**Hand-over after the customer visit: robot vacuum cleaner with mop, lidar and charging dock**

The customer builds floor-care machines for a large appliance maker and faces price talks every year. They want 100,000 sets a year in the middle price class. Cost matters, but returns would cost them the contract. Every penny saved later must come from something we can re-source, so no part should hang on one vendor.

The machine cleans homes alone, on hard floor and short carpet, among hair and spilt water.

What they need:
- Passes under furniture with 110 mm of clearance, and turns on the spot inside a 400 mm gap.
- Robot and dock together weigh no more than 4.5 kg.
- Suction of 2,700 Pa and a travel speed of 0.3 m/s.
- Two hours on a charge at an average draw of 35 W. Their range runs on 14.4 V, and this must too.
- Carries 250 ml of dust and 250 ml of water, 0.35 kg together. The owner empties and fills it without tools and without turning the machine over.
- Crosses door thresholds of 20 mm.
- Notices a knock anywhere on its front half, and stays off stairs.
- People will lean on it. It must survive that.
- The battery can be changed with a screwdriver.

The dock:
- No more than 160 mm wide, 80 mm deep and 120 mm high.
- Stands flat against a wall, but must also work free-standing on a hard floor.
- Fed by the adapter they already buy: 19 V, 1 A, with a 5.5 x 2.1 mm barrel plug.

Household safety standards IEC 60335-1 and 60335-2-2 apply.

**Design reasoning**

## What the brief asks of the wheels and the pack

The robot may weigh about 3.5 kg, so with 0.35 kg aboard it presses on the floor with 3.85 x 9.81 = 38 N. A wet cloth carrying up to 9 N at a friction of 0.5 drags 4.5 N, and carpet adds about 2 N. That is 3.3 N per wheel, or 0.12 N m on a 35 mm radius. At 0.3 m/s the wheel turns at 82 rpm.

Two hours at 35 W needs 70 Wh. A 14.4 V, 6 Ah pack of 3 Ah cells holds 86 Wh, and still 70 Wh when it has lost 19% of its capacity. With 2.6 Ah cells it would charge an hour sooner, but hold 75 Wh and fall short after losing 7%.

## Fitting it all under 110 mm and inside 400 mm

| Choice | Taken | Alternative | Why it loses |
|---|---|---|---|
| Body | Round, 352 mm | Square front, corners as far ahead of the axle as they are out | Turns in 400 mm only if 283 mm wide |
| Wheel | 70 mm | 90 mm | Deck rises from 80 to 100 mm, lidar turret to 118 mm |
| Water | Tank behind the dust, in one drawer | Flat tank in the mop plate | Under a 2 mm roof, 20,800 mm² x 4 mm below the drawer and 10,900 mm² x 13 mm beside it = 225 ml, before side walls and the fan's well |
| Wheel gearing | Three stages of 14:53 | Two stages of 14:103 | The case would hang 1 mm off the floor |

The lidar sits in the middle, with its turret top at 98 mm. The battery lies ahead of the axle, the main roller between the wheels, and the drawer slides out of the tail. The fan takes the rear left corner.

A full tank sits far behind the axle. A steel bar of 30 x 50 x 12 mm (0.14 kg) in the nose offsets it: 0.14 x 9.81 x 117.5 / 148 = 1.1 N on the caster. The caster then keeps an estimated 1.3 N with everything full and the mop off. Without the bar it would barely touch.

## Wheels that follow the floor

The gear case is the swing arm, with the motor on its pivot, so the motor's mass hardly moves. The arm is 60.3 mm long and lets the wheel drop 28 mm.

A pull spring (0.9 mm wire, 32 coils, 0.57 N/mm) is stretched 32.7 mm, which gives about 18.5 N. On a 27.5 mm horn that is 8.4 N at the wheel. With the mop off, (38 - 1.3) / 2 = 18 N of weight rests on each wheel, so on flat floor the arm stays up against three ribs directly over the axle. With the mop on and the drawer empty, the cloth and the caster take much of that weight, and whether the arm stays up is to be tested. At full drop the spring gives only about 5 N, plus the arm's own weight.

| Axis | Needed | Available |
|---|---|---|
| Wheel | 0.12 N m at 82 rpm | 15 mN m stall, 5,600 rpm, 54:1. At 82 rpm: 3.1 mN m x 54 x 0.73 = 0.12 N m |
| Main roller | 0.07 N m at 1,200 rpm = 8.8 W | 12 W motor through 8.6:1, about 9.7 W after the gears if the rating is shaft power; to be tested |
| Side brush | 0.03 N m at 250 rpm = 0.8 W | 1.5 W gearmotor |
| Fan | 2,700 Pa | 46 mm impeller at 27,000 rpm, 65 m/s at the tips |

In the last wheel stage a peak of 0.55 N m puts 0.55 / 0.0159 = 35 N on a tooth. Over a 4 mm face of module 0.6 with a form factor of 0.3, that is 49 MPa. Acetal takes this as an occasional peak; running stress is about 10 MPa. The axle turns in two sintered bushes.

## From the floor to the filter

The roller unit hinges ahead of the roller and floats 5 mm. Bristles reach 0.7 mm into the floor plane and rubber blades stop 0.5 mm above it. A silicone bellows with two deep folds joins the floating spout to a fixed bulkhead.

The drawer meets a 4 mm foam gasket in a 2.6 mm gap, a 35% squeeze. Two cams push the drawer sideways onto its outlet gasket only near the end of its way, so the foam is not dragged all the way in. A fingertip presses a sprung latch down and pulls the drawer by the same scoop.

A small pump in the drawer feeds a gutter in the mop plate. The gutter forks twice, so the way to each of its four holes is equally long.

## Knocks, thresholds and stairs

The bumper covers the front half and moves 4 mm on two leaf springs, with a switch at 50° on each side. Its retainer, the caster fork and the belly are ramped. The retainer's ramp runs on up the bumper's lower edge, to 17.5 + 5.3 x tan 30° = 20.6 mm. On the retainer alone it would end at 17.5 + 3.3 x tan 30° = 19.4 mm and stop at a 20 mm threshold. Four cliff sensors look down at 21.5° and 82° either side of straight ahead.

## A dock that does not tip

Two leaf contacts press with 0.85 N each, 1.7 N in all, 70 mm above the floor. A steel bar of 25 x 95 x 20 mm (0.37 kg) in the foot resists with 3.7 N x 30 mm about the rear feet. With the dock's other parts, tipping takes an estimated 2.3 N. The adapter plugs in from below, so the back stays flat.

## Materials and processes at 100,000 a year

| Pieces | Material | Process | What it asks of the shape |
|---|---|---|---|
| Chassis, top shell, bumper | PC-ABS | Injection moulding | 2.2 mm walls, draft, slides for side openings |
| Covers, ducts, wheel housings, dock shell | ABS | Injection moulding | Catches moulded through windows |
| Drawer and its lids | Clear ABS | Injection moulding, welding | Flat weld rims |
| Sensor windows, dock face | PC | Injection moulding | Even thickness |
| Gear cases, roller frame | PA6-GF30 | Injection moulding | Walls of about 2 mm, draft |
| Gears | Acetal; PA6 for wheel pinions and the roller's middle gear | Injection moulding | Thin webs, pin gates |
| Roller pinion | Brass | Turning, hobbing | Straight bore |
| Axles, pins, charge pads | Steel, brass | Cold heading | Heads and knurls |
| Leaf springs, contacts | Spring steel, phosphor bronze | Stamping | Constant strip width |
| Keypad, bellows, plug, fan mount | Silicone | Rubber moulding | Undercuts that strip |
| Weights | Mild steel | Sawn stock | Plain bar |

## Bought in, so that each can be re-sourced

Motors, brush drives, fan, lidar, pump, battery, filter and sensors are bought. Most sit on plain screw ears or in pockets. Two tapping-screw diameters serve most of the screwed joints.

## Leads

The modules plug into the main board; on each flank the wall sensor and the side cliff sensor share a plug. Leads to the tail run through six hooks under the deck. Wheel leads enter at the arm's pivot, where they flex least. The charger takes 16.8 V x 0.8 A = 13.4 W of the adapter's 19 W.

## Building and repairing

1. Caster, counterweight, cliff sensors and brush drives go into the chassis.
2. Wheel arms drop in under their housings. The roller unit and bulkhead follow, already joined by the bellows.
3. Fan, ducts, switches and main board follow from above.
4. The top shell is screwed on from below, then the bumper slides on, and the rear trim, bezel and panel are taped down.
5. Battery, bottom cover, roller, brushes and mop come last. The drawer can slide in at any time after step 3.

The battery is behind four screws. To lift the shell, the mop, bottom cover, side brushes and bumper come off first; the top panel stays on.

## Check against the brief

| Target | Verdict |
|---|---|
| Under 110 mm | Met: 98 mm |
| Turn in 400 mm | Met: about 372 mm over the side brushes' arms; their bristles reach further but bend |
| 4.5 kg | Met: 4.05 kg, the dock's share estimated |
| 2,700 Pa | To be tested: the fan's rating, before leaks. It has nothing in hand for them, so a stronger fan must be chosen if the inlet measures less |
| 0.3 m/s | To be tested: by calculation the torque only just suffices under a wet mop on carpet |
| 2 h at 35 W, 14.4 V | To be tested: 86 / 35 = 2.5 h from a new pack drained fully, but under 2 h once it has lost 19% of its capacity; full suction runs shorter |
| 250 ml dust | Met: 65 x 107 x 44 mm = 306 ml |
| 250 ml water | Met: about 260 ml filled to the brim; the last 2 mm, some 11 ml, stays below the suction tube |
| Empty and fill by hand | Met: the drawer has a finger latch, its lid a thumb catch and the tank a pull-out plug |
| 20 mm threshold | To be tested: the front ramp ends at 20.6 mm, only 0.6 mm above the threshold, and it sits on the sprung bumper, whose switches the sill may trip; with the mop on, its plate hangs 3 mm off the floor |
| Knocks | Missed at the lidar turret, which has no switch; to be tested at the bumper's ends. The turret cap must float on springs and press a switch, yet land on the shell, not on the spinning lidar head, when someone leans on it; its clearance round and above that head has to be worked out |
| Stairs | Missed in reverse: no sensor looks back, so it may only reverse over ground it has crossed. Two more cliff sensors must look down beside the drawer, through notches in the mop plate and cloth; their place near the fan has to be worked out |
| Leaning | To be tested: the load on deck, rim and turret has to be agreed with the customer first |
| Hair and spilt water | To be tested: flanges keep hair from the roller's bearings, but water drawn in meets only the filter before the fan, whose motor must stand it |
| Few returns | Not shown: gears, motors and latch need a life test |
| Battery by screwdriver | Met: four screws free the cover, and the pack unplugs by hand |
| Dock size | Met: 142 x 72 x 103 mm |
| Dock against a wall | Met: flat back, with the lead's notch in the side |
| Dock free-standing | To be tested: 2.3 N against 1.7 N |
| Adapter | Met for the supply and the barrel; that the plug's body fits its well is to be tested |
| IEC 60335 | To be tested: heating, stalled motors, charging faults, impact and glow wire |
| No part tied to one vendor | To be tested: a second lidar and a second fan must fit the same seats |
| Price | Not costed: moulds, bought units and assembly must be priced at 100,000 a year before release |

Weak spots that stay open:
- The caster is lightly loaded when the drawer is full and the mop is off. If the nose lifts as the robot sets off, the steel bar must grow.
- The inlet gasket's squeeze may fall to an estimated 11% once the bulkhead bows and the latch's play is used up. The leak must be measured, and the bulkhead stiffened if it costs suction.
- The roller motor has little power in hand on carpet. Should it bog down there, it must give way to a stronger one.
- Acetal gears run on acetal, so they depend on their grease. Where that doesn't last, one gear of the pair must change material.

The model that follows doesn't have two of the table's changes yet: rear sensors and turret switch. Both must be in before its release. Then:
1. Back the robot up to a stair edge.
2. See that a light knock on the turret trips its switch.
3. Drive over a 20 mm sill, mop on and off, and see that the bumper's switches don't turn the robot back.
4. Time a full run on a new pack.

design.py (build123d, millimetres) builds the pieces and their assembly, and ends with product, the parts list, where each made piece names the folder of its shop programs. Its other words: bodies: what moves as one, the first standing still; joins: how the copies of a body hold; joints: a tree, each at 0 in the pose drawn; stops: copies that meet at the end of a range; couples: gears, screws, belts and cables; followers: pushed along until they touch; rolls: how it runs on the floor; springs: their two ends; cables: drawn only; order: each copy with the way it comes from, and how far; show: about six seconds of the product at work; along: threaded on before the wire is fixed; bends: pressed aside as the other moves; limbs: a latch, tab or flap that bends as part of its piece; yearly: how many are made in a year; spec: the ratings, loads, sizes and flows of such a product; drives: what moves each axis; tools: tool points with their payload. Part 1 of 5:

FILE: design.py
"""Robot vacuum cleaner with lidar, mop and charging dock. The robot faces -x; its left is -y."""
import math
from functools import cache

from build123d import *


def tan(degrees):
    return math.tan(math.radians(degrees))


def polar(r, bearing):
    """The point r from the middle, so many degrees from straight ahead toward the left."""
    return -r * math.cos(math.radians(bearing)), -r * math.sin(math.radians(bearing))


def toward(point, length, angle):
    return point[0] + length * math.cos(math.radians(angle)), point[1] + length * math.sin(math.radians(angle))


def both_sides(*points):
    """Each point on the left, and its twin on the right."""
    return [(x, side * abs(y)) for x, y in points for side in SIDES]


# ---------------------------------------------------------------- sizes
SIDES = (-1, 1)  # left, right
WALL, THIN_WALL, RIB, DRAFT = 2.2, 1.8, 1.5, 0.8
BIG_SCREW = {"d": 2.9, "pilot": 2.4, "boss": 6.2, "grip": 8.2, "clear": 3.2}  # screws for plastics
SMALL_SCREW = {"d": 2.2, "pilot": 1.8, "boss": 4.8, "grip": 5.6, "clear": 2.5}
DEEP_SCREW = {**BIG_SCREW, "grip": 9.2}  # the big screw where it holds a thin piece
PIN_SEAT, PIN_BORE, PIN_FLOOR = 1.98, 2.15, 0.9  # holes that grip a 2 mm dowel, that run on one, and what closes a seat
AXLE_PIN = {"d": 2.96, "length": 24, "head": (5, 1), "knurl": 2.2, "seat": 2.92, "bore": 3.15}  # headed, and knurled under the head
HINGE_PIN = {"d": 1.96, "length": 10, "head": (3.4, 0.8), "knurl": 3.6, "seat": 1.93, "bore": PIN_BORE}
PEG = {"d": 2.4, "post": 3.6, "high": 2, "hole": 2.5}  # clocks a piece that has only one screw
RELEASE = 0.8  # slope of a barb that lets go when it is pulled
EAR, SHORT_BOSS = 2, 15.5  # the lugs that screws pass through; the tallest boss that its pilot hole cores

# Skin
BODY_R, LEAN, SKIRT_Z, RIM_Z, RIM_W = 176, 2, 20, 79, 1.6
TOP_Z, PANEL_T, PANEL_R, BEZEL_R = 80, 2.8, 151, 164
PANEL_GAP = 0.8  # takes up the scatter of two large mouldings
DECK_Z, DECK_R = TOP_Z - PANEL_T, 155
CEILING_Z = DECK_Z - WALL
TROUGH_Z, TRIM_R, TRIM_T = 74.6, 162, 1.8
LEDGE_Z, LEDGE_R = TROUGH_Z - WALL, 166
BEZEL_LIP, BEZEL_LIP_ARC = 2.5, 36
PANEL_PEGS, PANEL_PEG_D = [(62, 0), (-125, 0)], 5
BUMPER_END, SHELL_START, BUMPER_TRAVEL = -0.5, 4.3, 4
STRIP_Z, STRIP_R, STRIP_ARC = (23.5, 33.5), 177.4, 65
FRONT_WINDOW, FRONT_WINDOW_Z = (38, 15), 53
SIDE_WINDOW, SIDE_WINDOW_Z, SIDE_WINDOW_AT = (15, 34), 47, 75
VENT, VENT_ROWS, VENT_COLUMNS = (4.8, 2.8), 9, 17
VENT_Z, VENT_RISE, VENT_AT, VENT_STEP = 35.5, 4.1, 98, 1.8
TURRET_R, TURRET_TOP, TURRET_SLOT, TURRET_POST = 37, 98, (81.5, 90.5), 2.6
TURRET_SEAT_Z, TURRET_SEAT_R, TURRET_PEGS = 73, 49, [polar(43.5, 45 + 90 * k) for k in range(4)]
KEY_X, KEY_STRIP, KEY_D, KEY_PITCH = -93, (46, 17), 12, 14.2
KEYS = [(KEY_X, k * KEY_PITCH) for k in (-1, 0, 1)]
KEY_BOARD, KEY_BOARD_Z, KEY_SWITCH_H, KEY_GAP = (24, 74), 67.6, 1.6, 0.35
KEY_SCREWS = both_sides((KEY_X, 28))
BAY_ARC, BAY_TOP = 44, 64.5
PAD_Y, PAD_Z, PAD_X, PAD_HEAD, PAD_SHANK = 20, 69.8, 174.3, (9, 1.2), 9  # charge pads on the tail
SOCKET_L, SOCKET_GRIP = 10, 5  # the crimped socket that is pushed on a pad's shank
RECEIVER, RECEIVER_X, RECEIVER_Z = (14, 5, 11), 174.6, 69.2
LEAD_Z, TAIL_X, TAIL_Y = 73.2, 132, -57  # leads run under the deck, and over the bin along these two lines
RIM_LEAD_Z = 67  # under the trough, at the rim, they run lower
LEAD_HOOKS = [(45, TAIL_Y, 90), (80, TAIL_Y, 270), (115, TAIL_Y, 90), (TAIL_X, -36, 180), (TAIL_X, -10, 0), (TAIL_X, 10, 180)]  # x, y, turn
ANTENNA, ANTENNA_X = (10, 40, 0.3), -143

# Chassis
FLOOR_Z = SKIRT_Z + WALL
CHASSIS_X, CHASSIS_R, CHASSIS_RIM = 2, 171, (166.5, 168.3, 28)
BELLY_Z, BELLY_R, RAMP = 10, 155, 30  # the nose, the belly and the caster meet a threshold at that angle
SKID_Y, SKID_X, SKID_Z = 50, (-42, -20.7), 4.2
SHELL_POSTS, SHELL_POST_Z, SHELL_POST_D = both_sides((-131, 31), (-86, 95), (-48, 56), (116, 87.8)), 68, (10.5, 7.4)  # outside and bore, at the floor
BELLY_SCREWS, BELLY_PIN = both_sides((-112, 26), (-38, 30)), (-42, 0)
BATTERY, BATTERY_X, BATTERY_Z, BATTERY_PLAY = (38, 135, 38), -79, 12.6, (1, 1.5)
BATTERY_PLUG, BATTERY_PLUG_SIZE, PLUG_ROOM = (-107.5, 42), (10.5, 11.8, 16.5), (21, 17)  # a JST VH of three poles, mated
BATTERY_PINS = (-3.96, 0, 3.96)
BATTERY_ROOF = BATTERY_Z + BATTERY[2] + 2
BOARD_X, BOARD_Y, BOARD_Z, BOARD_T = (-124, -55), 63, 59.5, 1.6
BOARD_POSTS, BOARD_BOSSES = both_sides((-119, 57)), both_sides((-64, 57))
BAY_Y, BAY_X, BAY_WALL_Z, BAY_LEDGE_Y, BAY_WALL = 81.6, (45, 146), 60, 74.5, 2.6
BIN_CAMS, CAM_RISE = [(68, 44, 56), (130, 25, 35)], 1  # x, foot of the bin's cam, top of the bay's guide
SPEAKER, SPEAKER_D = (72, 122), 28
MOP_SENSOR, MOP_SENSOR_SIZE, MOP_MAGNET = (60, 96), (10, 12, 4), (6, 3)
LOW_BOSS_Z, RIB_Z = FLOOR_Z + 7, FLOOR_Z + 14
COUNTERWEIGHT, COUNTERWEIGHT_X = (30, 50, 12), -117.5  # offsets a full tank, so that the caster keeps its load when the mop is off
COUNTERWEIGHT_SCREWS, COUNTERWEIGHT_HOLE, COUNTERWEIGHT_PEG = both_sides((-110.5, 14)), 3.4, (-127, 0)

# Bumper's fittings
RETAINER_R, RETAINER_Z, NOSE_RAMP_R = (164, 173.6), 17.5, 170.3  # the ramp under the nose starts at that last radius
RETAINER_RELIEFS = ((24, 1), (16, SKIRT_Z - RETAINER_Z))  # diameter and depth, for a brush's hub and for its drive's nose
RETAINER_SCREWS = both_sides(polar(168, 24), polar(168, 56))
BUMPER_BOSS_Z, BUMPER_PEGS, BUMPER_PEG_D = 28, both_sides(polar(168.6, 81)), 4
LEAF_X, LEAF_Y, LEAF_Z = -156.5, 32, 37
BUMPER_LEAF = {"t": 0.3, "w": 8, "r": 1.5, "root": 4.5, "legs": [(10, 4), (31, -45), (3.5, 0)], "free": 11}
BUMP_AT, BUMP_R, BUMP_Z, SWITCH_EAR, SWITCH_PEG = 50, 163, 42, (-5, 9), (-13, 9)
CLIFFS = [(154, 21.5, -1), (154, -21.5, 1), (160, 82, 1), (160, -82, -1)]  # radius, bearing, side of the lug
CLIFF_NOSE, CLIFF_EAR = (6, 16), 14
FRONT_SENSOR_X, FRONT_SENSOR_EAR, FRONT_SENSOR_PEG = -165, 16, (6, 12)
WALL_SENSOR_R, WALL_SENSOR_EAR, WALL_SENSOR_PEG = 167.5, (-4.5, 11), (-3.5, 19)

# Drive wheels
# Teeth and pins in both arms and in the roller's drive get a synthetic PTFE grease for plastics before the lids go on
WHEEL_R, WHEEL_W, TRACK, HUB_R, TREAD_LUGS = 35, 18, 230, 31, 22
MODULE, PINION_TEETH, GEAR_TEETH, SHIFT, BACKLASH = 0.6, 14, 53, 0.25, 0.1
STAGE = MODULE * (PINION_TEETH + GEAR_TEETH) / 2
STAGE_RATIO = GEAR_TEETH / PINION_TEETH
ARM, PIVOT_Z, WHEEL_DROP = 3 * STAGE, 37.5, 28
ARM_SLOPE = math.degrees(math.asin((PIVOT_Z - WHEEL_R) / ARM))
ARM_SWING = math.degrees(math.asin((PIVOT_Z - WHEEL_R + WHEEL_DROP) / ARM)) - ARM_SLOPE
PIVOT_X = -ARM * math.cos(math.radians(ARM_SLOPE))
WHEEL_GAP = 1.5
CASE_Y, CASE_FLOOR, CASE_DEPTH, LID_T = TRACK / 2 + WHEEL_W / 2 + WHEEL_GAP, 2, 17.2, 2
GEAR_W, PINION_W, GEAR_LEVELS = 4, 5, (2.6, 7.3, 12)
WHEEL_SHAFT, SHAFT_FLAT = 2, 0.5
CASE_SCREWS = [(-10.4, 0), (ARM + 14.6, 14.6), (ARM + 14.6, -14.6)]
SLEEVE_D, STUB_D, MOTOR_HOLES = 28, 8, [(0, 8.5), (0, -8.5)]
AXLE_D, AXLE_SEAT_D, AXLE_GRIP, BUSH, AXLE_BOSS_Z = 3.96, 3.6, 8, (4, 7, 4), -9
BUSH_LEVELS, HUB_NOSE_Z = (CASE_FLOOR - BUSH[2], AXLE_BOSS_Z), AXLE_BOSS_Z - 0.3
HORN_W, HORN_T, HORN_L, SPRING_ARM = 7, 4, 31, 27.5
HORN_Y = CASE_Y + CASE_DEPTH - HORN_T / 2
WHEEL_LANE, ARM_LANE = (-42, 38, -126, -104.7), (-77, 23, -147.2, -125.2)
HUMP, ROOF_Z, ARM_STOPS = (-2, 32.5, 39.5), 58.2, (-14, -4, 6)
HOUSING_SCREWS = [(-84.5, -133), (10, -154.5), (30.5, -133.5)]
SPRING_LUG_X, SPRING_POST = 19, (2.1, 4, 0.6)  # thick, wide, barb
SPRING_LANE_X, SPRING_LANE = (-41.5, 10), (8, 2.5, 1.3)  # wide, deep at its front end, wall
WHEEL_SPRING = {"wire": 0.9, "outer": 8, "active_coils": 32, "free_length": 43,
                "fitted_length": round(SPRING_LUG_X - PIVOT_X - HORN_W / 2, 1), "ends": "hooks"}
DROP_SWITCH, DROP_SWITCH_EAR, DROP_PLUNGER = (-53, -131.5), -11, 6.1

CASTER_X, TRAIL, CASTER_R, CASTER_W, FORK_R = -140, 8, 12, 16, 22.5
CASTER_ROOF, CASTER_BOSS_Z, STEM_D, FORK_Z, CHEEK_Y = 33, 42, 3.96, 8, 10.9
STEM_GROOVE_D, STEM_GROOVE_Z = 3.2, (CASTER_BOSS_Z + 0.1, CASTER_BOSS_Z + 0.75)  # for a DIN 6799 clip

# Side brushes
BRUSH, BRUSH_REACH, BRUSH_PHASES = (-110, -108), 70, (173, 76)
BRUSH_HUB_Z, BRUSH_ARM, BRUSH_ARM_Z, BRUSH_DROOP = (8.5, 17.5), 32, 14.5, 13  # the arms slope down from that height on the axis
BRUSH_SQUARE, BRUSH_SCREW_Z, TUFT_D, TUFT_DEPTH = 6, 11, 3, 6
BRUSH_MOTOR, BRUSH_DRIVE_TURN, BRUSH_EARS = 29, 106, [(22, 19.5), (22, -19.5)]

# Main roller
ROLLER, ROLLER_R, ROLLER_Y, CORE_L, CORE_D, CORE_BORE = (12, 20), 20, 3, 148, 24, 16.5
HOOD_R, HOOD_Z, HOOD_Y = 21.5, 6, (-77, 93)
FRAME_PIVOT, FRAME_STOP, FRAME_STUB_D, FLOAT = (-41, 28), (28, 24.4), 4.4, 5
FLOAT_ANGLE = math.degrees(FLOAT / (ROLLER[0] - FRAME_PIVOT[0]))
CLAMPS = [(-47, -79, 30.4, 0), (-35, 97.3, 30.4, 180), (34.5, 97.3, 33.2, 180)]  # x, y, z, turn
CLAMP_PEG = (-6.6, 0)
COARSE_MODULE, MIDDLE_TEETH, OUTPUT_TEETH = 0.8, 60, 28
MIDDLE_WAY, MOTOR_WAY = 135, 158
MIDDLE = toward(ROLLER, COARSE_MODULE * (PINION_TEETH + OUTPUT_TEETH) / 2, MIDDLE_WAY)
ROLLER_MOTOR = toward(MIDDLE, MODULE * (PINION_TEETH + MIDDLE_TEETH) / 2, MOTOR_WAY)
ROLLER_CASE_Y, ROLLER_CASE_DEPTH = -83, 13
ROLLER_SHAFT, PINION_GRIP, ROLLER_MOTOR_FACE = 2.3, 0.012, [(0, 8), (0, -8)]
BEARING_SEAT, BEARING_Z, BORE_STOCK = 20.96, -4.5, 0.3  # for a 6801, bored after moulding
ROLLER_CASE_SCREWS, ROLLER_LID_SCREWS = [(27, 31), (-6.5, 12)], [(28, 23.5), (-33, 34)]
DRIVE_SQUARE, CAP_W, CAP_L, BLADE, TUFT_PITCH, TUFT_TWIST = 6, 14, 7.5, (1.5, 9.8, 144), 11.5, 11
CAP_Z = HOOD_Y[1] - CAP_L - ROLLER_Y - CORE_L / 2  # from the core's end
TUFTS = [(k * TUFT_PITCH, row + TUFT_TWIST * (abs(k) - 3)) for row in (0, 180) for k in range(-6, 7)]  # along, round
ROLLER_TUFT_D, ROLLER_TUFT_DEPTH, BRISTLE_PRESS, SPIGOT_L = 2.5, 2.5, 0.7, 8.5
GUARD_Z, GUARD_HALF, CATCH_Z, CATCH_X, CATCH_Y = 3.5, 29, 17, 25.8, (-60, 76)
GUARD_CATCHES = [(ROLLER[0] + side * CATCH_X, y, 90 + side * 90) for side in SIDES for y in CATCH_Y]
SCRAPER_X, SCRAPER = 29.5, (1, 4.5, 144)
PORT, PORT_Z, SPOUT_X, COLLAR_X, BULKHEAD_X = (60, 16), 32, 38.5, 48.5, (50, 52)
BULKHEAD_RIB_Y, BULKHEAD_RIB_Z, BULKHEAD_RIB_H, BULKHEAD_BEAM_H = 72.5, (12.5, 56), 6, 9  # the beam is the top rib, which bridges the lid catch's window
INLET_GASKET, INLET_GAP = 4, 2.6  # the foam's thickness, and the room between its seat and the bin
BELLOWS_WALL, FOLDS, FOLD_PITCH, FOLD_FLANK, FOLD_CREST = 0.5, 2, 5.2, 1.2, 1
FOLD_ROOT, FOLD_TIP = 1.25, 8  # how far the folds' inside lies outside the port
CUFF_L, CUFF_GROOVE, CUFF_PRESS = 2.3, (1, 2), 0.15  # each end of the bellows is a tongue, squeezed by 23% in a groove round the port

# Fan and ducts
FAN, FAN_R, FAN_Z, FAN_MOTOR_D = (78, -116), 29, (24, 40), 32
NOZZLE_X, NOZZLE_Y = (50, 70), -149
DUCT_W, DUCT_Z, DUCT_Y = 44, (41.5, 55.5), -BAY_Y - BAY_WALL - 1.2
DUCT_SCREWS, EXHAUST_SCREW = [(FAN[0] + side * 27.3, -91) for side in SIDES], (25, -156)
EXHAUST = [(40, -146.5), (100, -146.5), (100, -180), (13, -180)]
AIR_PORT, AIR_PORT_Z, PORT_GASKET, OUTLET_GASKET = (32, 10), 48.5, 2.2, 3

BIN_X, BIN_Y, BIN_R, BIN_Z, BIN_KEEL_Y = 54, 80, 175.3, (11, 57), 74
TANK_X, PUMP_ROOM_Y, COVER_T = 122, 55, 2
COVER_Z = BIN_Z[1] + COVER_T
FILTER_X, FILTER_Y, FILTER_Z, FILTER_TAPE, PLEATS = (60, 118), (-70, -55), 15, (10, 3), 44
SCREEN_X, SCREEN_Y = (FILTER_X[0] - 1.6, FILTER_X[1] + 1.6), (FILTER_Y[1], FILTER_Y[1] + 2)
LID_Z, LID_HINGE, LID_KNUCKLES = COVER_Z + 1, (128, 61.6), (-50, 26)
LID_CATCH, LID_CATCH_Z, LID_TONGUE = (53, -12), 49.5, 26
FILL, FILL_D = (148, -45), 16
PUMP_X, PUMP_Y, PUMP_Z, PUMP_D, NOZZLE_OFFSET, PUMP_CRADLES = (62, 102), 66, 46.5, 15, 5, (80, 96)
DRIP_X, TUBE, TUBE_SEAT, PUMP_PADS_Z = 115, (5, 3), 4.6, (26, 36.5)
LATCH_X, LATCH_W, LATCH_T, LATCH_TRAVEL = (157, 172), 30, 2.4, 3.5
LATCH_Z, LATCH_LIP, LATCH_SEAT_Z = 33.4, 3, BIN_Z[0] + 2  # the ledge that the finger presses down, and the lip that it pulls
LATCH_SPRING_X, LATCH_HOOK_X, LATCH_HOOK_W = sum(LATCH_X) / 2, 167.6, 12
LATCH_SPRING = {"wire": 0.5, "outer": 6, "active_coils": 12, "free_length": 26,
                "fitted_length": round(LATCH_Z - LATCH_T - LATCH_SEAT_Z, 1), "ends": "closed"}
# The pump's contacts sit 2.5 mm short of their free place, with 1.4 N each
CONTACT = {"t": 0.3, "w": 6, "r": 1, "root": 4, "legs": [(7, 2), (14.6, 88), (10.4, -90), (4, 0)], "free": 7}
CONTACT_REACH, CONTACT_H, CONTACT_PRESS = 22, 13.5, 0.2

# Mop
MOP_R, MOP_X, MOP_Y, MOP_Z, MOP_T, MOP_PARTING = 178, 47, 147, 3, 2, 6
MOP_CLIPS, MOP_CLIP, MOP_PEGS = both_sides((127, 98)), (13, 2), both_sides((56, 136))
MOP_PILE = 4  # the cloth's free thickness: the robot's tail rests on it, with 6 to 9 N
DRIP_HOLES, DRIP_PITCH, GUTTER_W, GUTTER_PITCH = 4, 66, 3, 9
MOP_TAPES, MOP_TAPE = both_sides((80, 105), (145, 40)), (20, 40, 0.5)

# Lidar
LIDAR_HEAD_D, LIDAR_LENSES, LIDAR_LENS_Z = 62, (31, 78), 86
LIDAR_SCREWS, LIDAR_EAR_Z, LIDAR_MOTOR = [polar(43.5, 65 + 90 * k) for k in range(4)], 63.8, (-18, 50)

# Dock
DOCK_X, DOCK_Y, DOCK_H, DOCK_FOOT_Z, DOCK_CORNERS = (179.5, 238), 71, 103, (1.5, 13), (31, 20)
DOCK_FACE_END, DOCK_LIP, DOCK_WING_X = 211, 1.2, 166
DOCK_POSTS, DOCK_POST_Z, FRONT_FEET, REAR_FEET = both_sides((221, 47)), 91, both_sides((191, 40)), both_sides((228, 26))
WEIGHT, WEIGHT_X, WEIGHT_Z = (25, 95, 20), 198, DOCK_FOOT_Z[0] + 2  # the dock bears 2.3 N at its contacts without a wall behind it
JACK_X, JACK_Z, JACK_WELL, LEAD_NOTCH_X = 223, 45, (16, 30), 217.5  # the adapter is plugged in from below, so the back stands flat on a wall
# Docked, each contact sits 3.3 mm short of its free place, with 0.85 N; pressed flush with the face it bears 430 MPa and springs back
DOCK_CONTACT = {"t": 0.4, "w": 8, "r": 1.5, "root": 4, "legs": [(8, 2), (30.6, 88), (10.6, -90), (4, 0)], "free": 5}
DOCK_CONTACT_REACH, DOCK_CONTACT_H = 40, 15.5
BEAM_PITCH, BEAM_RISE, BEAM_SLIT, MASK_X, MASK_SCREW_Z, MASK_CELLS = 6.5, 3, 1.2, 191, 88, (28, 12)
DOCK_BOARD, DOCK_BOARD_X, DOCK_BOARD_Z, DOCK_BOARD_SCREW = (76, 22), 211, RECEIVER_Z - BEAM_RISE, 34

# Plugs of the main board: x, y, turn, pins
# The battery's hangs under the board and the fan's lies on its side; the others are JST PH, which stand 8 mm high when mated
# The charge and lidar plugs are JST EH of the same height and the flanks' have a blank seventh pin, so that they fit no other socket
PLUGS = {
    "left brush": (-119.5, -46, 90, 2), "left front cliff": (-119.5, -35.5, 90, 3), "left bumper": (-119.5, -23, 90, 2),
    "front sensor": (-119.5, -9, 90, 4), "keys": (-119.5, 8, 270, 5), "right bumper": (-119.5, 23, 90, 2),
    "right front cliff": (-119.5, 35.5, 90, 3), "right brush": (-119.5, 46, 90, 2),
    "left flank": (-104, -58.5, 0, 7), "left drop": (-92, -58.5, 0, 2), "left wheel": (-79, -58.5, 0, 6),
    "right flank": (-104, 58.5, 0, 7), "right drop": (-92, 58.5, 0, 2), "right wheel": (-79, 58.5, 0, 6),
    "fan": (-65, -43, 90, 4), "roller": (-59.5, -31.5, 90, 2), "beacon": (-59.5, -20, 90, 4), "charge": (-59.5, -9, 90, 2),
    "lidar": (-59.5, 3, 90, 4), "pump": (-59.5, 17, 90, 2), "speaker": (-59.5, 27, 90, 2), "mop": (-59.5, 39, 90, 3),
    "battery": (*BATTERY_PLUG, 90, 3),
}
KEY_PLUG, RADIO, RADIO_SOCKET = (KEY_X - 14, PLUGS["keys"][1]), (-100, -36), (-105.5, -40.5)
DOCK_PLUGS = {"supply": (18, -6.5), "contacts": (-18, -6.5)}

FRONT = Plane.YZ  # sketches in (y, z), heights along +x
SIDE = Plane.XZ  # sketches in (x, z), heights along -y


def wall_r(z):
    """Outer radius of the leaning wall."""
    return BODY_R - (z - SKIRT_Z) * tan(LEAN)


def nose_ramp(r):
    """Height of the ramp that runs from the retainer on up the bumper's lower edge."""
    return RETAINER_Z + (r - NOSE_RAMP_R) * tan(RAMP)


def bin_inset(z):
    """How far the bin's drafted walls have come in from its rim."""
    return (BIN_Z[1] - z) * tan(DRAFT)


# ---------------------------------------------------------------- sketches
def disc(d, x=0, y=0):
    return Face(Wire.make_circle(d / 2, Plane((x, y, 0))))


def discs(d, places):
    return [disc(d, *place) for place in places]


def poly(*points):
    """A polygon; a third number rounds that corner."""
    face = Face(Wire.make_polygon([(p[0], p[1]) for p in points]))
    for x, y, r in (p for p in points if len(p) > 2 and p[2]):
        face = face.fillet_2d(r, [face.vertices().sort_by_distance((x, y, 0))[0]])
    return face if face.normal_at().Z > 0 else -face


def rect(x0, x1, y0, y1, r=0):
    return poly((x0, y0, r), (x1, y0, r), (x1, y1, r), (x0, y1, r))


def panel(w, h, x=0, y=0, r=0):
    return rect(x - w / 2, x + w / 2, y - h / 2, y + h / 2, r)


def grown(limits, by, r=0):
    return rect(limits[0] - by, limits[1] + by, limits[2] - by, limits[3] + by, r)


def hull(*circles):
    """The outline drawn taut round circles (x, y, r)."""
    ways = [(math.cos(math.radians(a + 0.3)), math.sin(math.radians(a + 0.3))) for a in range(360)]
    outer = [max(circles, key=lambda c: c[0] * u + c[1] * v + c[2]) for u, v in ways]
    chain = [c for c, before in zip(outer, outer[-1:] + outer) if c != before]
    pairs = list(zip(chain, chain[1:] + chain[:1]))
    normals = [math.degrees(math.atan2(b[1] - a[1], b[0] - a[0]) - math.acos((a[2] - b[2]) / math.dist(a[:2], b[:2]))) for a, b in pairs]
    edges = []
    for (a, b), before, after in zip(pairs, normals[-1:] + normals, normals):
        edges.append(Edge.make_three_point_arc(*[toward(a, a[2], before + (after - before) % 360 * k / 2) for k in range(3)]))
        edges.append(Edge.make_line(toward(a, a[2], after), toward(b, b[2], after)))
    return Face(Wire(edges))


def oval(w, h, x=0, y=0):
    r = min(w, h) / 2
    return hull((x - w / 2 + r, y - h / 2 + r, r), (x + w / 2 - r, y + h / 2 - r, r))


def sector(r0, r1, start, end):
    """Part of a ring between two bearings."""
    arcs = [Edge.make_three_point_arc(*[polar(r, start + (end - start) * k / 2) for k in range(3)]) for r in (r0, r1)]
    face = Face(Wire([*arcs, *[Edge.make_line(polar(r0, a), polar(r1, a)) for a in (start, end)]]))
    return face if face.normal_at().Z > 0 else -face


def teeth(count, module, shift=0.0):
    """A spur gear of 20 degrees, one tooth on +x."""
    pitch = module * count / 2
    base, tip, root = pitch * math.cos(math.radians(20)), pitch + module * (1 + shift), pitch - module * (1.25 - shift)
    start, edges = max(base, root), []

    def half(r):
        roll = math.acos(min(1, base / r))
        at_pitch = (math.pi / 2 + 2 * shift * tan(20) - BACKLASH / module) / count
        return math.degrees(at_pitch + tan(20) - math.radians(20) - math.tan(roll) + roll)

    for k in range(count):
        middle = 360 * k / count
        for side in SIDES:
            edges.append(Edge.make_three_point_arc(*[toward((0, 0), r, middle + side * half(r)) for r in (start, (start + tip) / 2, tip)]))
            if start > root:
                edges.append(Edge.make_line(*[toward((0, 0), r, middle + side * half(start)) for r in (root, start)]))
        edges.append(Edge.make_line(*[toward((0, 0), tip, middle + side * half(tip)) for side in SIDES]))
        edges.append(Edge.make_line(toward((0, 0), root, middle + half(start)), toward((0, 0), root, middle + 360 / count - half(start))))
    return Face(Wire(edges))


# ---------------------------------------------------------------- features
def prisms(z0, z1, *sketches, draft=DRAFT, on=Plane.XY):
    """Sketches at height z0, extruded to z1; their sides lean in on the way."""
    way, solids = Vector(0, 0, math.copysign(1, z1 - z0)), []
    for face in (face for sketch in sketches for face in sketch.faces()):
        solid = extrude(Pos(0, 0, z0) * face, amount=abs(z1 - z0), dir=way, mode=Mode.PRIVATE).solid()
        if draft:
            solid = solid.draft([f for f in solid.faces() if abs(f.normal_at().Z) < 0.01], Plane((0, 0, z0), z_dir=way), draft)
        solids.append(on * solid)
    return solids


def block(z0, z1, sketch, draft=DRAFT, on=Plane.XY):
    return prisms(z0, z1, sketch, draft=draft, on=on)[0]


def pad(z0, z1, *sketches, draft=DRAFT, on=Plane.XY):
    """A drafted extrusion from its root z0 to its tip z1."""
    add(prisms(z0, z1, *sketches, draft=draft, on=on))


def pocket(z0, z1, *sketches, draft=DRAFT, on=Plane.XY):
    """A drafted cut from its mouth z0 to its floor z1."""
    add(prisms(z0, z1, *sketches, draft=draft, on=on), mode=Mode.SUBTRACT)


def plate(z0, z1, *sketches, on=Plane.XY):
    pad(z0, z1, *sketches, draft=0, on=on)


def pierce(z0, z1, *sketches, on=Plane.XY):
    pocket(z0, z1, *sketches, draft=0, on=on)


def revolved(*profile):
    """A profile of (r, z) turned about z."""
    return revolve(Plane.XZ * poly(*profile), Axis.Z, mode=Mode.PRIVATE).solid()


def turn(*profile, at=((0, 0),), on=Plane.XY, mode=Mode.ADD):
    solid = revolved(*profile)
    add([on * Pos(x, y) * solid for x, y in at], mode=mode)


def bore(*profile, at=((0, 0),), on=Plane.XY):
    turn(*profile, at=at, on=on, mode=Mode.SUBTRACT)


def seat(mouth, floor, d, at=((0, 0),), on=Plane.XY, draft=0.0):
    """A round hole with a lead-in chamfer."""
    lead = math.copysign(0.3, floor - mouth)
    bore((0, mouth), (d / 2 + 0.3, mouth), (d / 2, mouth + lead), (d / 2 - abs(floor - mouth) * tan(draft), floor), (0, floor), at=at, on=on)


def boss_field(*groups, on=Plane.XY):
    """Screw bosses with their pilot holes, from groups of (root, top, places, screw); tall ones are cored from behind."""
    bodies, holes = [], []
    for root, top, at, screw in groups:
        way, high, r, pilot = math.copysign(1, top - root), abs(top - root), screw["boss"] / 2, screw["pilot"] / 2
        depth = screw["grip"] if high > SHORT_BOSS else max(high, screw["grip"])
        body = revolved((0, root - way / 2), (r + high * tan(1), root - way / 2), (r, top), (0, top))
        cores = [revolved((0, top), (pilot + 0.3, top), (pilot, top - way * 0.3), (pilot - depth * tan(DRAFT), top - way * depth), (0, top - way * depth))]
        if high > SHORT_BOSS:
            end, back = top - way * (depth + RIB), root - way * WALL
            cores.append(revolved((0, back), (r - 1.4 + abs(end - back) * tan(1), back), (r - 1.4, end), (0, end)))
        bodies += [on * Pos(x, y) * body for x, y in at]
        holes += [on * Pos(x, y) * core for x, y in at for core in cores]
    add(bodies)
    add(holes, mode=Mode.SUBTRACT)


def bosses(root, top, at, screw=BIG_SCREW, on=Plane.XY):
    boss_field((root, top, at, screw), on=on)


def pegs(root, top, at):
    """Posts that carry a piece at the height `top`, each with a peg that enters a hole in it."""
    post, r, tip = PEG["post"] / 2, PEG["d"] / 2, top + PEG["high"]
    turn((0, root - 0.5), (post + (top - root) * tan(DRAFT), root - 0.5), (post, top), (r, top), (r, tip - 0.4), (r - 0.4, tip), (0, tip), at=at)


def screw_wells(mouth, foot, at):
    """Cups that sink a screw's head below a face."""
    way = math.copysign(1, foot - mouth)
    pad(mouth, foot, *discs(10.4, at), draft=2)
    pocket(mouth, foot - way * EAR, *discs(7, at), draft=2)
    pierce(mouth, foot, *discs(BIG_SCREW["clear"], at))


def snap_hook(under, catch, slope, width=9, t=1.5, barb=0.8):
    """A hook that stands on a plate and catches toward +x, and the window through which its barb is moulded."""
    lean, nose = (catch - under) * tan(DRAFT), catch + barb * slope
    sides = block(under, nose + 4, panel(20, width))
    hook = poly((-t - lean, under), (-lean, under), (0, catch), (barb, nose), (barb - 0.02, nose + 0.5), (-0.4, nose + 2.6), (lean - t, nose + 2.6))
    window = poly((-lean, under), (barb + 1, under), (barb + 0.5, nose), (barb, nose), (0, catch))
    return [(block(-width, width, outline, 0, SIDE) & sides).solid() for outline in (hook, window)]


def bent_strip(strip):
    """A spring strip along +x, bent toward +z, with its screw hole at the origin."""
    t, r, heading, faces = strip["t"], strip["r"], 0, ([], [])
    point = (-strip["root"], t / 2)
    for length, bend in strip["legs"]:
        end = toward(point, length, heading)
        centre = toward(end, r + t / 2, heading + math.copysign(90, bend))
        for side, edges in zip(SIDES, faces):
            edges.append(Edge.make_line(*[toward(p, side * t / 2, heading + 90) for p in (point, end)]))
            if bend:
                radius = r + t / 2 - math.copysign(t / 2, bend) * side
                edges.append(Edge.make_three_point_arc(*[toward(centre, radius, heading - math.copysign(90, bend) + bend * k / 2) for k in range(3)]))
        point = toward(centre, r + t / 2, heading + bend - math.copysign(90, bend)) if bend else end
        heading += bend
    ends = [Edge.make_line(faces[0][k] @ at, faces[1][k] @ at) for k, at in ((0, 0), (-1, 1))]
    with BuildPart() as leaf:
        plate(-strip["w"] / 2, strip["w"] / 2, Face(Wire(faces[0] + faces[1] + ends)), on=SIDE)
        pierce(0, t, disc(SMALL_SCREW["clear"]))
    return leaf.part


def mirrored(part):
    with BuildPart() as twin:
        add(part)
        mirror(about=Plane.XZ, mode=Mode.REPLACE)
    return twin.part


def facing(r, bearing, z):
    """A frame on the body's rim whose +x points outward."""
    return Pos(*polar(r, bearing), z) * Rot(0, 0, 180 + bearing)


def xy(place):
    return place.position.X, place.position.Y


# ---------------------------------------------------------------- places that several pieces share
CLIFF_PLACES = [facing(r, bearing, FLOOR_Z) * Rot(0, 0, 90 - 90 * side) for r, bearing, side in CLIFFS]
CLIFF_SCREWS = [xy(place * Pos(0, CLIFF_EAR)) for place in CLIFF_PLACES]
BUMP_PLACES = [facing(BUMP_R, -side * BUMP_AT, BUMP_Z) * Rot(90 + 90 * side, 0, 0) for side in SIDES]
BUMP_SCREWS = [xy(place * Pos(*SWITCH_EAR)) for place in BUMP_PLACES]
WALL_SENSOR_PLACES = [facing(WALL_SENSOR_R, -side * SIDE_WINDOW_AT, SIDE_WINDOW_Z) * Rot(90 - 90 * side, 0, 0) for side in SIDES]
WALL_SENSOR_SCREWS = [xy(place * Pos(*WALL_SENSOR_EAR)) for place in WALL_SENSOR_PLACES]
FRONT_SENSOR_SCREW, FRONT_SENSOR_Z = (FRONT_SENSOR_X + FRONT_SENSOR_EAR, 0), FRONT_WINDOW_Z - 6
CLAMP_PLACES = [Pos(x, y, z) * Rot(0, 0, way) for x, y, z, way in CLAMPS]
BRUSH_AXES = both_sides(BRUSH)
BRUSH_DRIVE_PLACES = [Pos(*axis, FLOOR_Z) * Rot(0, 0, -side * BRUSH_DRIVE_TURN) for side, axis in zip(SIDES, BRUSH_AXES)]
BRUSH_DRIVE_SCREWS = [xy(place * Pos(*ear)) for place in BRUSH_DRIVE_PLACES for ear in BRUSH_EARS]


# ---------------------------------------------------------------- skin
def leaning_wall(inset, z0=SKIRT_Z, z1=RIM_Z):
    """The body's cone, so far inside its outer face."""
    return revolved((0, z0), (wall_r(z0) - inset, z0), (wall_r(z1) - inset, z1), (0, z1))


def rim_profile(inner_r, under):
    """The wall's top: its rim, and the floor of the trough inside it."""
    top = wall_r(RIM_Z)
    return [(wall_r(RIM_Z - 0.5), RIM_Z - 0.5), (top - 0.5, RIM_Z), (top - RIM_W, RIM_Z), (top - RIM_W - 0.15, TROUGH_Z), (inner_r, TROUGH_Z), (inner_r, under),
            (wall_r(under) - WALL, under), (BODY_R - WALL, SKIRT_Z)]


def vent_holes():
    """Staggered ovals, as the slide that forms them sees them."""
    for row in range(VENT_ROWS):
        for column in range(1 - row % 2, VENT_COLUMNS, 2):
            z, bearing = VENT_Z + row * VENT_RISE, VENT_AT + column * VENT_STEP
            centre = Plane((polar(wall_r(z), bearing)[0], z, 0))
            yield Face(Wire([Edge.make_ellipse(VENT[0] / 2 * math.sin(math.radians(bearing)), VENT[1] / 2, centre)]))


def lead_hooks():
    """Hooks under the deck, open to alternate sides, and the windows through which they are moulded."""
    hook, window = snap_hook(0, DECK_Z - LEAD_Z + 1.8, 0, width=6, barb=7)
    places = [Pos(x, y, DECK_Z) * Rot(0, 0, way) * Pos(-3.5, 0) * Rot(180, 0, 0) for x, y, way in LEAD_HOOKS]
    return [place * hook for place in places], [place * window for place in places]


@cache
def make_top_shell():
    hooks, windows = lead_hooks()
    seat_under, ledge_under, bay_y = TURRET_SEAT_Z - WALL, LEDGE_Z - WALL, -polar(BODY_R, BAY_ARC)[1]
    with BuildPart() as shell:
        turn((BODY_R, SKIRT_Z), *rim_profile(DECK_R - 1, LEDGE_Z))
        pocket(SKIRT_Z, LEDGE_Z, rect(-200, SHELL_START + 0.7, -200, 200))
        pocket(RIM_Z, LEDGE_Z, rect(-200, SHELL_START + 0.1, -200, 200))
        pocket(SKIRT_Z, BAY_TOP, rect(110, 200, -bay_y, bay_y))
        plate(ledge_under, LEDGE_Z, (disc(2 * LEDGE_R) - disc(2 * DECK_R - 2 * WALL + 0.2)) & rect(-200, 6, -200, 200))
        turn((34, seat_under), (TURRET_SEAT_R + 2, seat_under), (TURRET_SEAT_R + WALL, CEILING_Z), (DECK_R - WALL, CEILING_Z),
             (DECK_R - WALL + 0.1, LEDGE_Z), (DECK_R + 0.15, LEDGE_Z), (DECK_R, DECK_Z), (TURRET_SEAT_R + 0.2, DECK_Z),
             (TURRET_SEAT_R, TURRET_SEAT_Z), (34, TURRET_SEAT_Z))
        # Blinds behind the gaps at the bumper's ends
        plate(ledge_under, LEDGE_Z, *[rect(-7, 6, side * 160, side * 170.6) for side in SIDES])
        pad(ledge_under, 29, *[rect(-7, 6, side * 168.2, side * 170.6) for side in SIDES])
        # Ribs that keep the bin down and hold the bulkhead's top
        pad(CEILING_Z, LID_Z + COVER_T + 0.3, *[rect(44, 132, y - RIB / 2, y + RIB / 2) for y in (-72, 47)])
        pocket(LID_Z, 66.1, rect(BULKHEAD_X[0] - 0.2, BULKHEAD_X[1] + 0.2, -80, 80))
        # Ribs that pass a load on the deck straight to the wheel housings
        pad(CEILING_Z, HUMP[1] + HUMP[2] + THIN_WALL + 0.2, *[panel(RIB, WHEEL_W, HUMP[0], side * TRACK / 2) for side in SIDES])
        # All screws go in from below, so the panel stays on for a repair
        boss_field((CEILING_Z, SHELL_POST_Z, SHELL_POSTS, BIG_SCREW), (seat_under, LIDAR_EAR_Z, LIDAR_SCREWS, BIG_SCREW),
                   (CEILING_Z, KEY_BOARD_Z + BOARD_T, KEY_SCREWS, SMALL_SCREW))
        add(hooks)
        add(windows, mode=Mode.SUBTRACT)
        pad(TURRET_SEAT_Z, TURRET_SEAT_Z + EAR, *discs(2.8, TURRET_PEGS), draft=3)
        pad(DECK_Z, RIM_Z, *discs(PANEL_PEG_D, PANEL_PEGS), draft=5)
        pierce(seat_under, DECK_Z, *discs(KEY_D + 0.6, KEYS))
        # Lands for the charge pads, and the docking receiver's hole
        pads = [(side * PAD_Y, PAD_Z) for side in SIDES]
        pad(171.6, PAD_X, *discs(PAD_HEAD[0] + 0.2, pads), draft=3, on=FRONT)
        pierce(168, 177, *discs(2.96, pads), oval(RECEIVER[0] + 0.1, RECEIVER[1] + 0.1, 0, RECEIVER_Z), on=FRONT)
        vents = prisms(130, 180, *vent_holes(), draft=0, on=SIDE)
        add(vents + [vent.mirror(Plane.XZ) for vent in vents], mode=Mode.SUBTRACT)
    return shell.part


def window_hole(size, z, bearing=0, grow=0.0, depth=(169, 200)):
    outline = oval(size[0] + 2 * grow, size[1] + 2 * grow, 0, z)
    return Rot(0, 0, 180 + bearing) * block(*depth, outline, 0, FRONT)


def bumper_windows():
    """The side windows' holes are drawn along y, and so much wider as they are askew."""
    (wide, high), askew = SIDE_WINDOW, math.radians(90 - SIDE_WINDOW_AT)
    outline = oval(wide * math.cos(askew) + WALL * math.sin(askew), high, polar(wall_r(SIDE_WINDOW_Z) - WALL / 2, SIDE_WINDOW_AT)[0], SIDE_WINDOW_Z)
    return [window_hole(FRONT_WINDOW, FRONT_WINDOW_Z)] + [block(-side * 150, -side * 200, outline, 0, SIDE) for side in SIDES]


def lifter_lanes():
    """The room above each of the bumper's bosses, out of which a side core draws."""
    lip = TROUGH_Z - EAR
    return [block(-y - 3.5, -y + 3.5, poly((x - 20, BUMPER_BOSS_Z + 20 * tan(3)), (x + 220, BUMPER_BOSS_Z - 220 * tan(3)), (x + 220, lip), (x - 20, lip)), 0, SIDE)
            for x, y in RETAINER_SCREWS]


@cache
def make_bumper():
    lip, (low, high) = TROUGH_Z - EAR, STRIP_Z
    reach, inside = -polar(STRIP_R, STRIP_ARC)[1], leaning_wall(WALL)
    with BuildPart() as bumper:
        turn(*[(r, nose_ramp(r)) for r in (BODY_R - WALL, BODY_R - 0.4)], (wall_r(low), low), *rim_profile(TRIM_R, lip))
        pocket(SKIRT_Z - 1, lip, rect(BUMPER_END - 0.7, 200, -200, 200))
        pocket(RIM_Z, lip, rect(BUMPER_END - 0.1, 200, -200, 200))
        strip = revolved((174.5, low - 1.6), (STRIP_R, low), (STRIP_R - 0.3, high - 1.3), (174.5, high + 0.6))
        add(strip & block(-200, 0, poly((-reach, low), (3 - reach, low - 3), (reach - 3, low - 3), (reach, low), (reach - 0.6, high + 1, 3), (0.6 - reach, high + 1, 3)), 0, FRONT))
        # Bosses for the retainer
        for (x, y), lane in zip(RETAINER_SCREWS, lifter_lanes()):
            add((block(BUMPER_BOSS_Z + 1, SKIRT_Z, hull((x, y, 2.6), (x - 14, y, 2.6))) & leaning_wall(WALL - 0.5)) - lane)
        pierce(lip, TROUGH_Z, *[rect(x - 20, x + 40, y - 3.5, y + 3.5) & disc(2 * (wall_r(lip) - WALL)) for x, y in RETAINER_SCREWS])
        seat(SKIRT_Z, SKIRT_Z + 6.2, SMALL_SCREW["pilot"], RETAINER_SCREWS, draft=0.7)
        add([hole - inside for hole in bumper_windows()], mode=Mode.SUBTRACT)
    return bumper.part


def sensor_window(size, z):
    with BuildPart() as window:
        add((window_hole(size, z, grow=-0.05) & leaning_wall(0)) - leaning_wall(WALL))
        add((window_hole(size, z, grow=1.5) & leaning_wall(WALL)) - leaning_wall(WALL + 1.2))  # welding flange
        add(window_hole(size, z, grow=-1.5) & leaning_wall(WALL), mode=Mode.SUBTRACT)
    return window.part


@cache
def make_front_window():
    return sensor_window(FRONT_WINDOW, FRONT_WINDOW_Z)


@cache
def make_side_window():
    return sensor_window(SIDE_WINDOW, SIDE_WINDOW_Z)


@cache
def make_bumper_retainer():
    with BuildPart() as retainer:
        plate(RETAINER_Z, SKIRT_Z, sector(*RETAINER_R, -89, 89))
        bore((NOSE_RAMP_R, RETAINER_Z), (RETAINER_R[1] + 1, RETAINER_Z), (RETAINER_R[1] + 1, nose_ramp(RETAINER_R[1] + 1)))  # rides up a threshold
        # Slots for the chassis' pegs end the bumper's travel
        pierce(RETAINER_Z, SKIRT_Z, *[oval(BUMPER_TRAVEL + BUMPER_PEG_D + 0.1, BUMPER_PEG_D + 1.2, x - BUMPER_TRAVEL / 2, y) for x, y in BUMPER_PEGS])
        pierce(RETAINER_Z, SKIRT_Z, *discs(SMALL_SCREW["clear"], RETAINER_SCREWS), disc(2 * FORK_R + 1.4, CASTER_X - BUMPER_TRAVEL))
        # Stepped reliefs keep it off the side brushes over the whole travel
        for d, deep in RETAINER_RELIEFS:
            pierce(RETAINER_Z, RETAINER_Z + deep, *discs(d, [(x - BUMPER_TRAVEL, y) for x, y in BRUSH_AXES]))
        pierce(RETAINER_Z, RETAINER_Z + 1, *discs(4.8, RETAINER_SCREWS))
        pierce(SKIRT_Z, SKIRT_Z - 0.2, disc(2 * (CHASSIS_R - 2.6)))
    return retainer.part


def rim_trim(x0, x1):
    outer = wall_r(RIM_Z) - RIM_W - 0.2
    with BuildPart() as trim:
        turn((TRIM_R, TROUGH_Z), (outer, TROUGH_Z), (outer - 0.06, RIM_Z - 0.2), (outer - 1.1, RIM_Z - 0.2),
             (outer - 1.9, TROUGH_Z + TRIM_T, 1), (TRIM_R, TROUGH_Z + TRIM_T))
        add(block(TROUGH_Z, RIM_Z, rect(x0, x1, -200, 200), 1.5), mode=Mode.INTERSECT)
    return trim.part


@cache
def make_front_trim():
    return rim_trim(-200, BUMPER_END)


@cache
def make_rear_trim():
    return rim_trim(SHELL_START, 200)


@cache
def make_bezel():
    with BuildPart() as bezel:
        turn((PANEL_R + PANEL_GAP / 2, DECK_Z), (BEZEL_R, DECK_Z), (BEZEL_R, TOP_Z - 0.5), (BEZEL_R - 0.5, TOP_Z), (PANEL_R + PANEL_GAP / 2, TOP_Z))
        plate(DECK_Z, TOP_Z - 0.9, sector(BEZEL_R - 1, BEZEL_R + BEZEL_LIP, 180 - BEZEL_LIP_ARC, 180 + BEZEL_LIP_ARC))
    return bezel.part


@cache
def make_top_panel():
    with BuildPart() as top:
        plate(DECK_Z, TOP_Z, disc(2 * PANEL_R - PANEL_GAP) - disc(2 * TURRET_R + 3.6))
        pierce(DECK_Z, TOP_Z, oval(KEY_STRIP[1] + 0.2, KEY_STRIP[0] + 0.2, KEY_X))
        pocket(DECK_Z, RIM_Z + 0.05, *discs(PANEL_PEG_D + 0.2, PANEL_PEGS), draft=5)
    return top.part


def turret_cone():
    low = TURRET_SEAT_Z
    return revolved((0, low), (TURRET_R, low), (TURRET_R - (TURRET_TOP - low) * tan(1.5), TURRET_TOP, 1.5), (0, TURRET_TOP))


@cache
def make_turret_cap():
    low, (sill, lintel) = TURRET_SEAT_Z, TURRET_SLOT
    with BuildPart() as cap:
        add(turret_cone())
        pocket(low, TURRET_TOP - WALL, disc(2 * (TURRET_R - WALL)), draft=1.5)
        pocket(low, lintel, *[Rot(0, 0, 90 * k) * rect(TURRET_POST / 2 - 0.2, 45, TURRET_POST / 2 - 0.2, 45) for k in range(4)], draft=1)
        collar = revolved((30, low), (TURRET_SEAT_R - 0.3, low), (TURRET_SEAT_R - 0.3, low + EAR), (TURRET_R + 1.6, low + EAR), (TURRET_R + 1.3, sill, 0.5), (30, sill))
        add(collar - turret_cone())
        pad(TURRET_TOP - WALL, sill - 2.5, *[Rot(0, 0, 90 * k) * rect(LIDAR_HEAD_D / 2 + 1.2, TURRET_R - 1.5, -1.1, 1.1) for k in range(4)])  # ribs behind the posts
        pierce(low, low + EAR, *discs(2.9, TURRET_PEGS))
    return cap.part


@cache
def make_key_frame():
    with BuildPart() as frame:
        plate(DECK_Z, TOP_Z, oval(KEY_STRIP[1], KEY_STRIP[0], KEY_X))
        pierce(DECK_Z, TOP_Z, *discs(KEY_D + 0.4, KEYS))
    return frame.part

@cache
def make_keypad():
    board_top, under = KEY_BOARD_Z + BOARD_T, CEILING_Z - 1
    with BuildPart() as keypad:
        plate(under, CEILING_Z, oval(18, 48, KEY_X))
        plate(board_top, under, oval(18, 48, KEY_X) - oval(15.6, 45.6, KEY_X))  # skirt
        turn((0, under), (KEY_D / 2, under), (KEY_D / 2, TOP_Z + 0.3, 0.6), (0, TOP_Z + 0.3), at=KEYS)
        bore((1.7, under), (KEY_D / 2 - 1.4, under), (KEY_D / 2 - 1.5, TOP_Z - 1.5), (1.8, TOP_Z - 1.5), at=KEYS)
        pad(under, board_top + KEY_SWITCH_H + KEY_GAP, *discs(3.4, KEYS), draft=2)
    return keypad.part


@cache
def make_key_board():
    with BuildPart() as board:
        plate(0, BOARD_T, panel(KEY_BOARD[0] + 6, KEY_BOARD[1], -3, 0, 2))
        pierce(0, BOARD_T, *discs(2.7, [(0, y) for _, y in KEY_SCREWS]))
    return board.part


def pad_profile():
    d, t = PAD_HEAD
    return [(0, -PAD_SHANK), (1.2, -PAD_SHANK), (1.5, 0.4 - PAD_SHANK), (1.5, 0), (d / 2, 0), (d / 2, t - 0.3), (d / 2 - 0.5, t), (0, t)]


@cache
def make_contact_pad():
    with BuildPart() as stud:
        turn(*pad_profile())
    return stud.part


def pin_profile(pin):
    r, length, (head, high) = pin["d"] / 2, pin["length"], pin["head"]
    return [(0, -length), (r - 0.3, -length), (r, 0.4 - length), (r, 0), (head / 2, 0), (head / 2, high - 0.2), (head / 2 - 0.2, high), (0, high)]


@cache
def make_axle_pin():
    with BuildPart() as pin:
        turn(*pin_profile(AXLE_PIN))
    return pin.part


@cache
def make_lid_pin():
    with BuildPart() as pin:
        turn(*pin_profile(HINGE_PIN))
    return pin.part


# ---------------------------------------------------------------- chassis
def wheel_well(by, r):
    (x1, x3, y1, y3), (x0, x2, y0, y2) = WHEEL_LANE, ARM_LANE
    return poly((x0 - by, y2 + by, r), (x1 - by, y2 + by), (x1 - by, y3 + by, r), (x3 + by, y3 + by, r),
                (x3 + by, y1 - by, r), (x2 + by, y1 - by), (x2 + by, y0 - by, r), (x0 - by, y0 - by, r))


def pivot_bores():
    """The seats of the swing arm's two journals."""
    return [block(115, 127, disc(SLEEVE_D + 0.4, PIVOT_X, PIVOT_Z), 0, SIDE), block(145, 152, disc(STUB_D + 0.3, PIVOT_X, PIVOT_Z), 0, SIDE)]


def battery_well(by):
    """The pack's room, and beside it the shaft in which a hand reaches its plug."""
    pack = panel(BATTERY[0] + 2 * (BATTERY_PLAY[0] + by), BATTERY[1] + 2 * (BATTERY_PLAY[1] + by), BATTERY_X, 0, 2 + by)
    return pack + panel(PLUG_ROOM[0] + 6 + 2 * by, PLUG_ROOM[1] + 2 * by, BATTERY_PLUG[0] + 3, BATTERY_PLUG[1], 2 + by)


def air_port(y0, y1):
    return block(-y0, -y1, panel(*AIR_PORT, FAN[0], AIR_PORT_Z, 2), 0, SIDE)


def leaf_pilots():
    return prisms(-200, LEAF_X + 7, *discs(SMALL_SCREW["pilot"], [(side * LEAF_Y, LEAF_Z) for side in SIDES]), draft=0, on=FRONT)
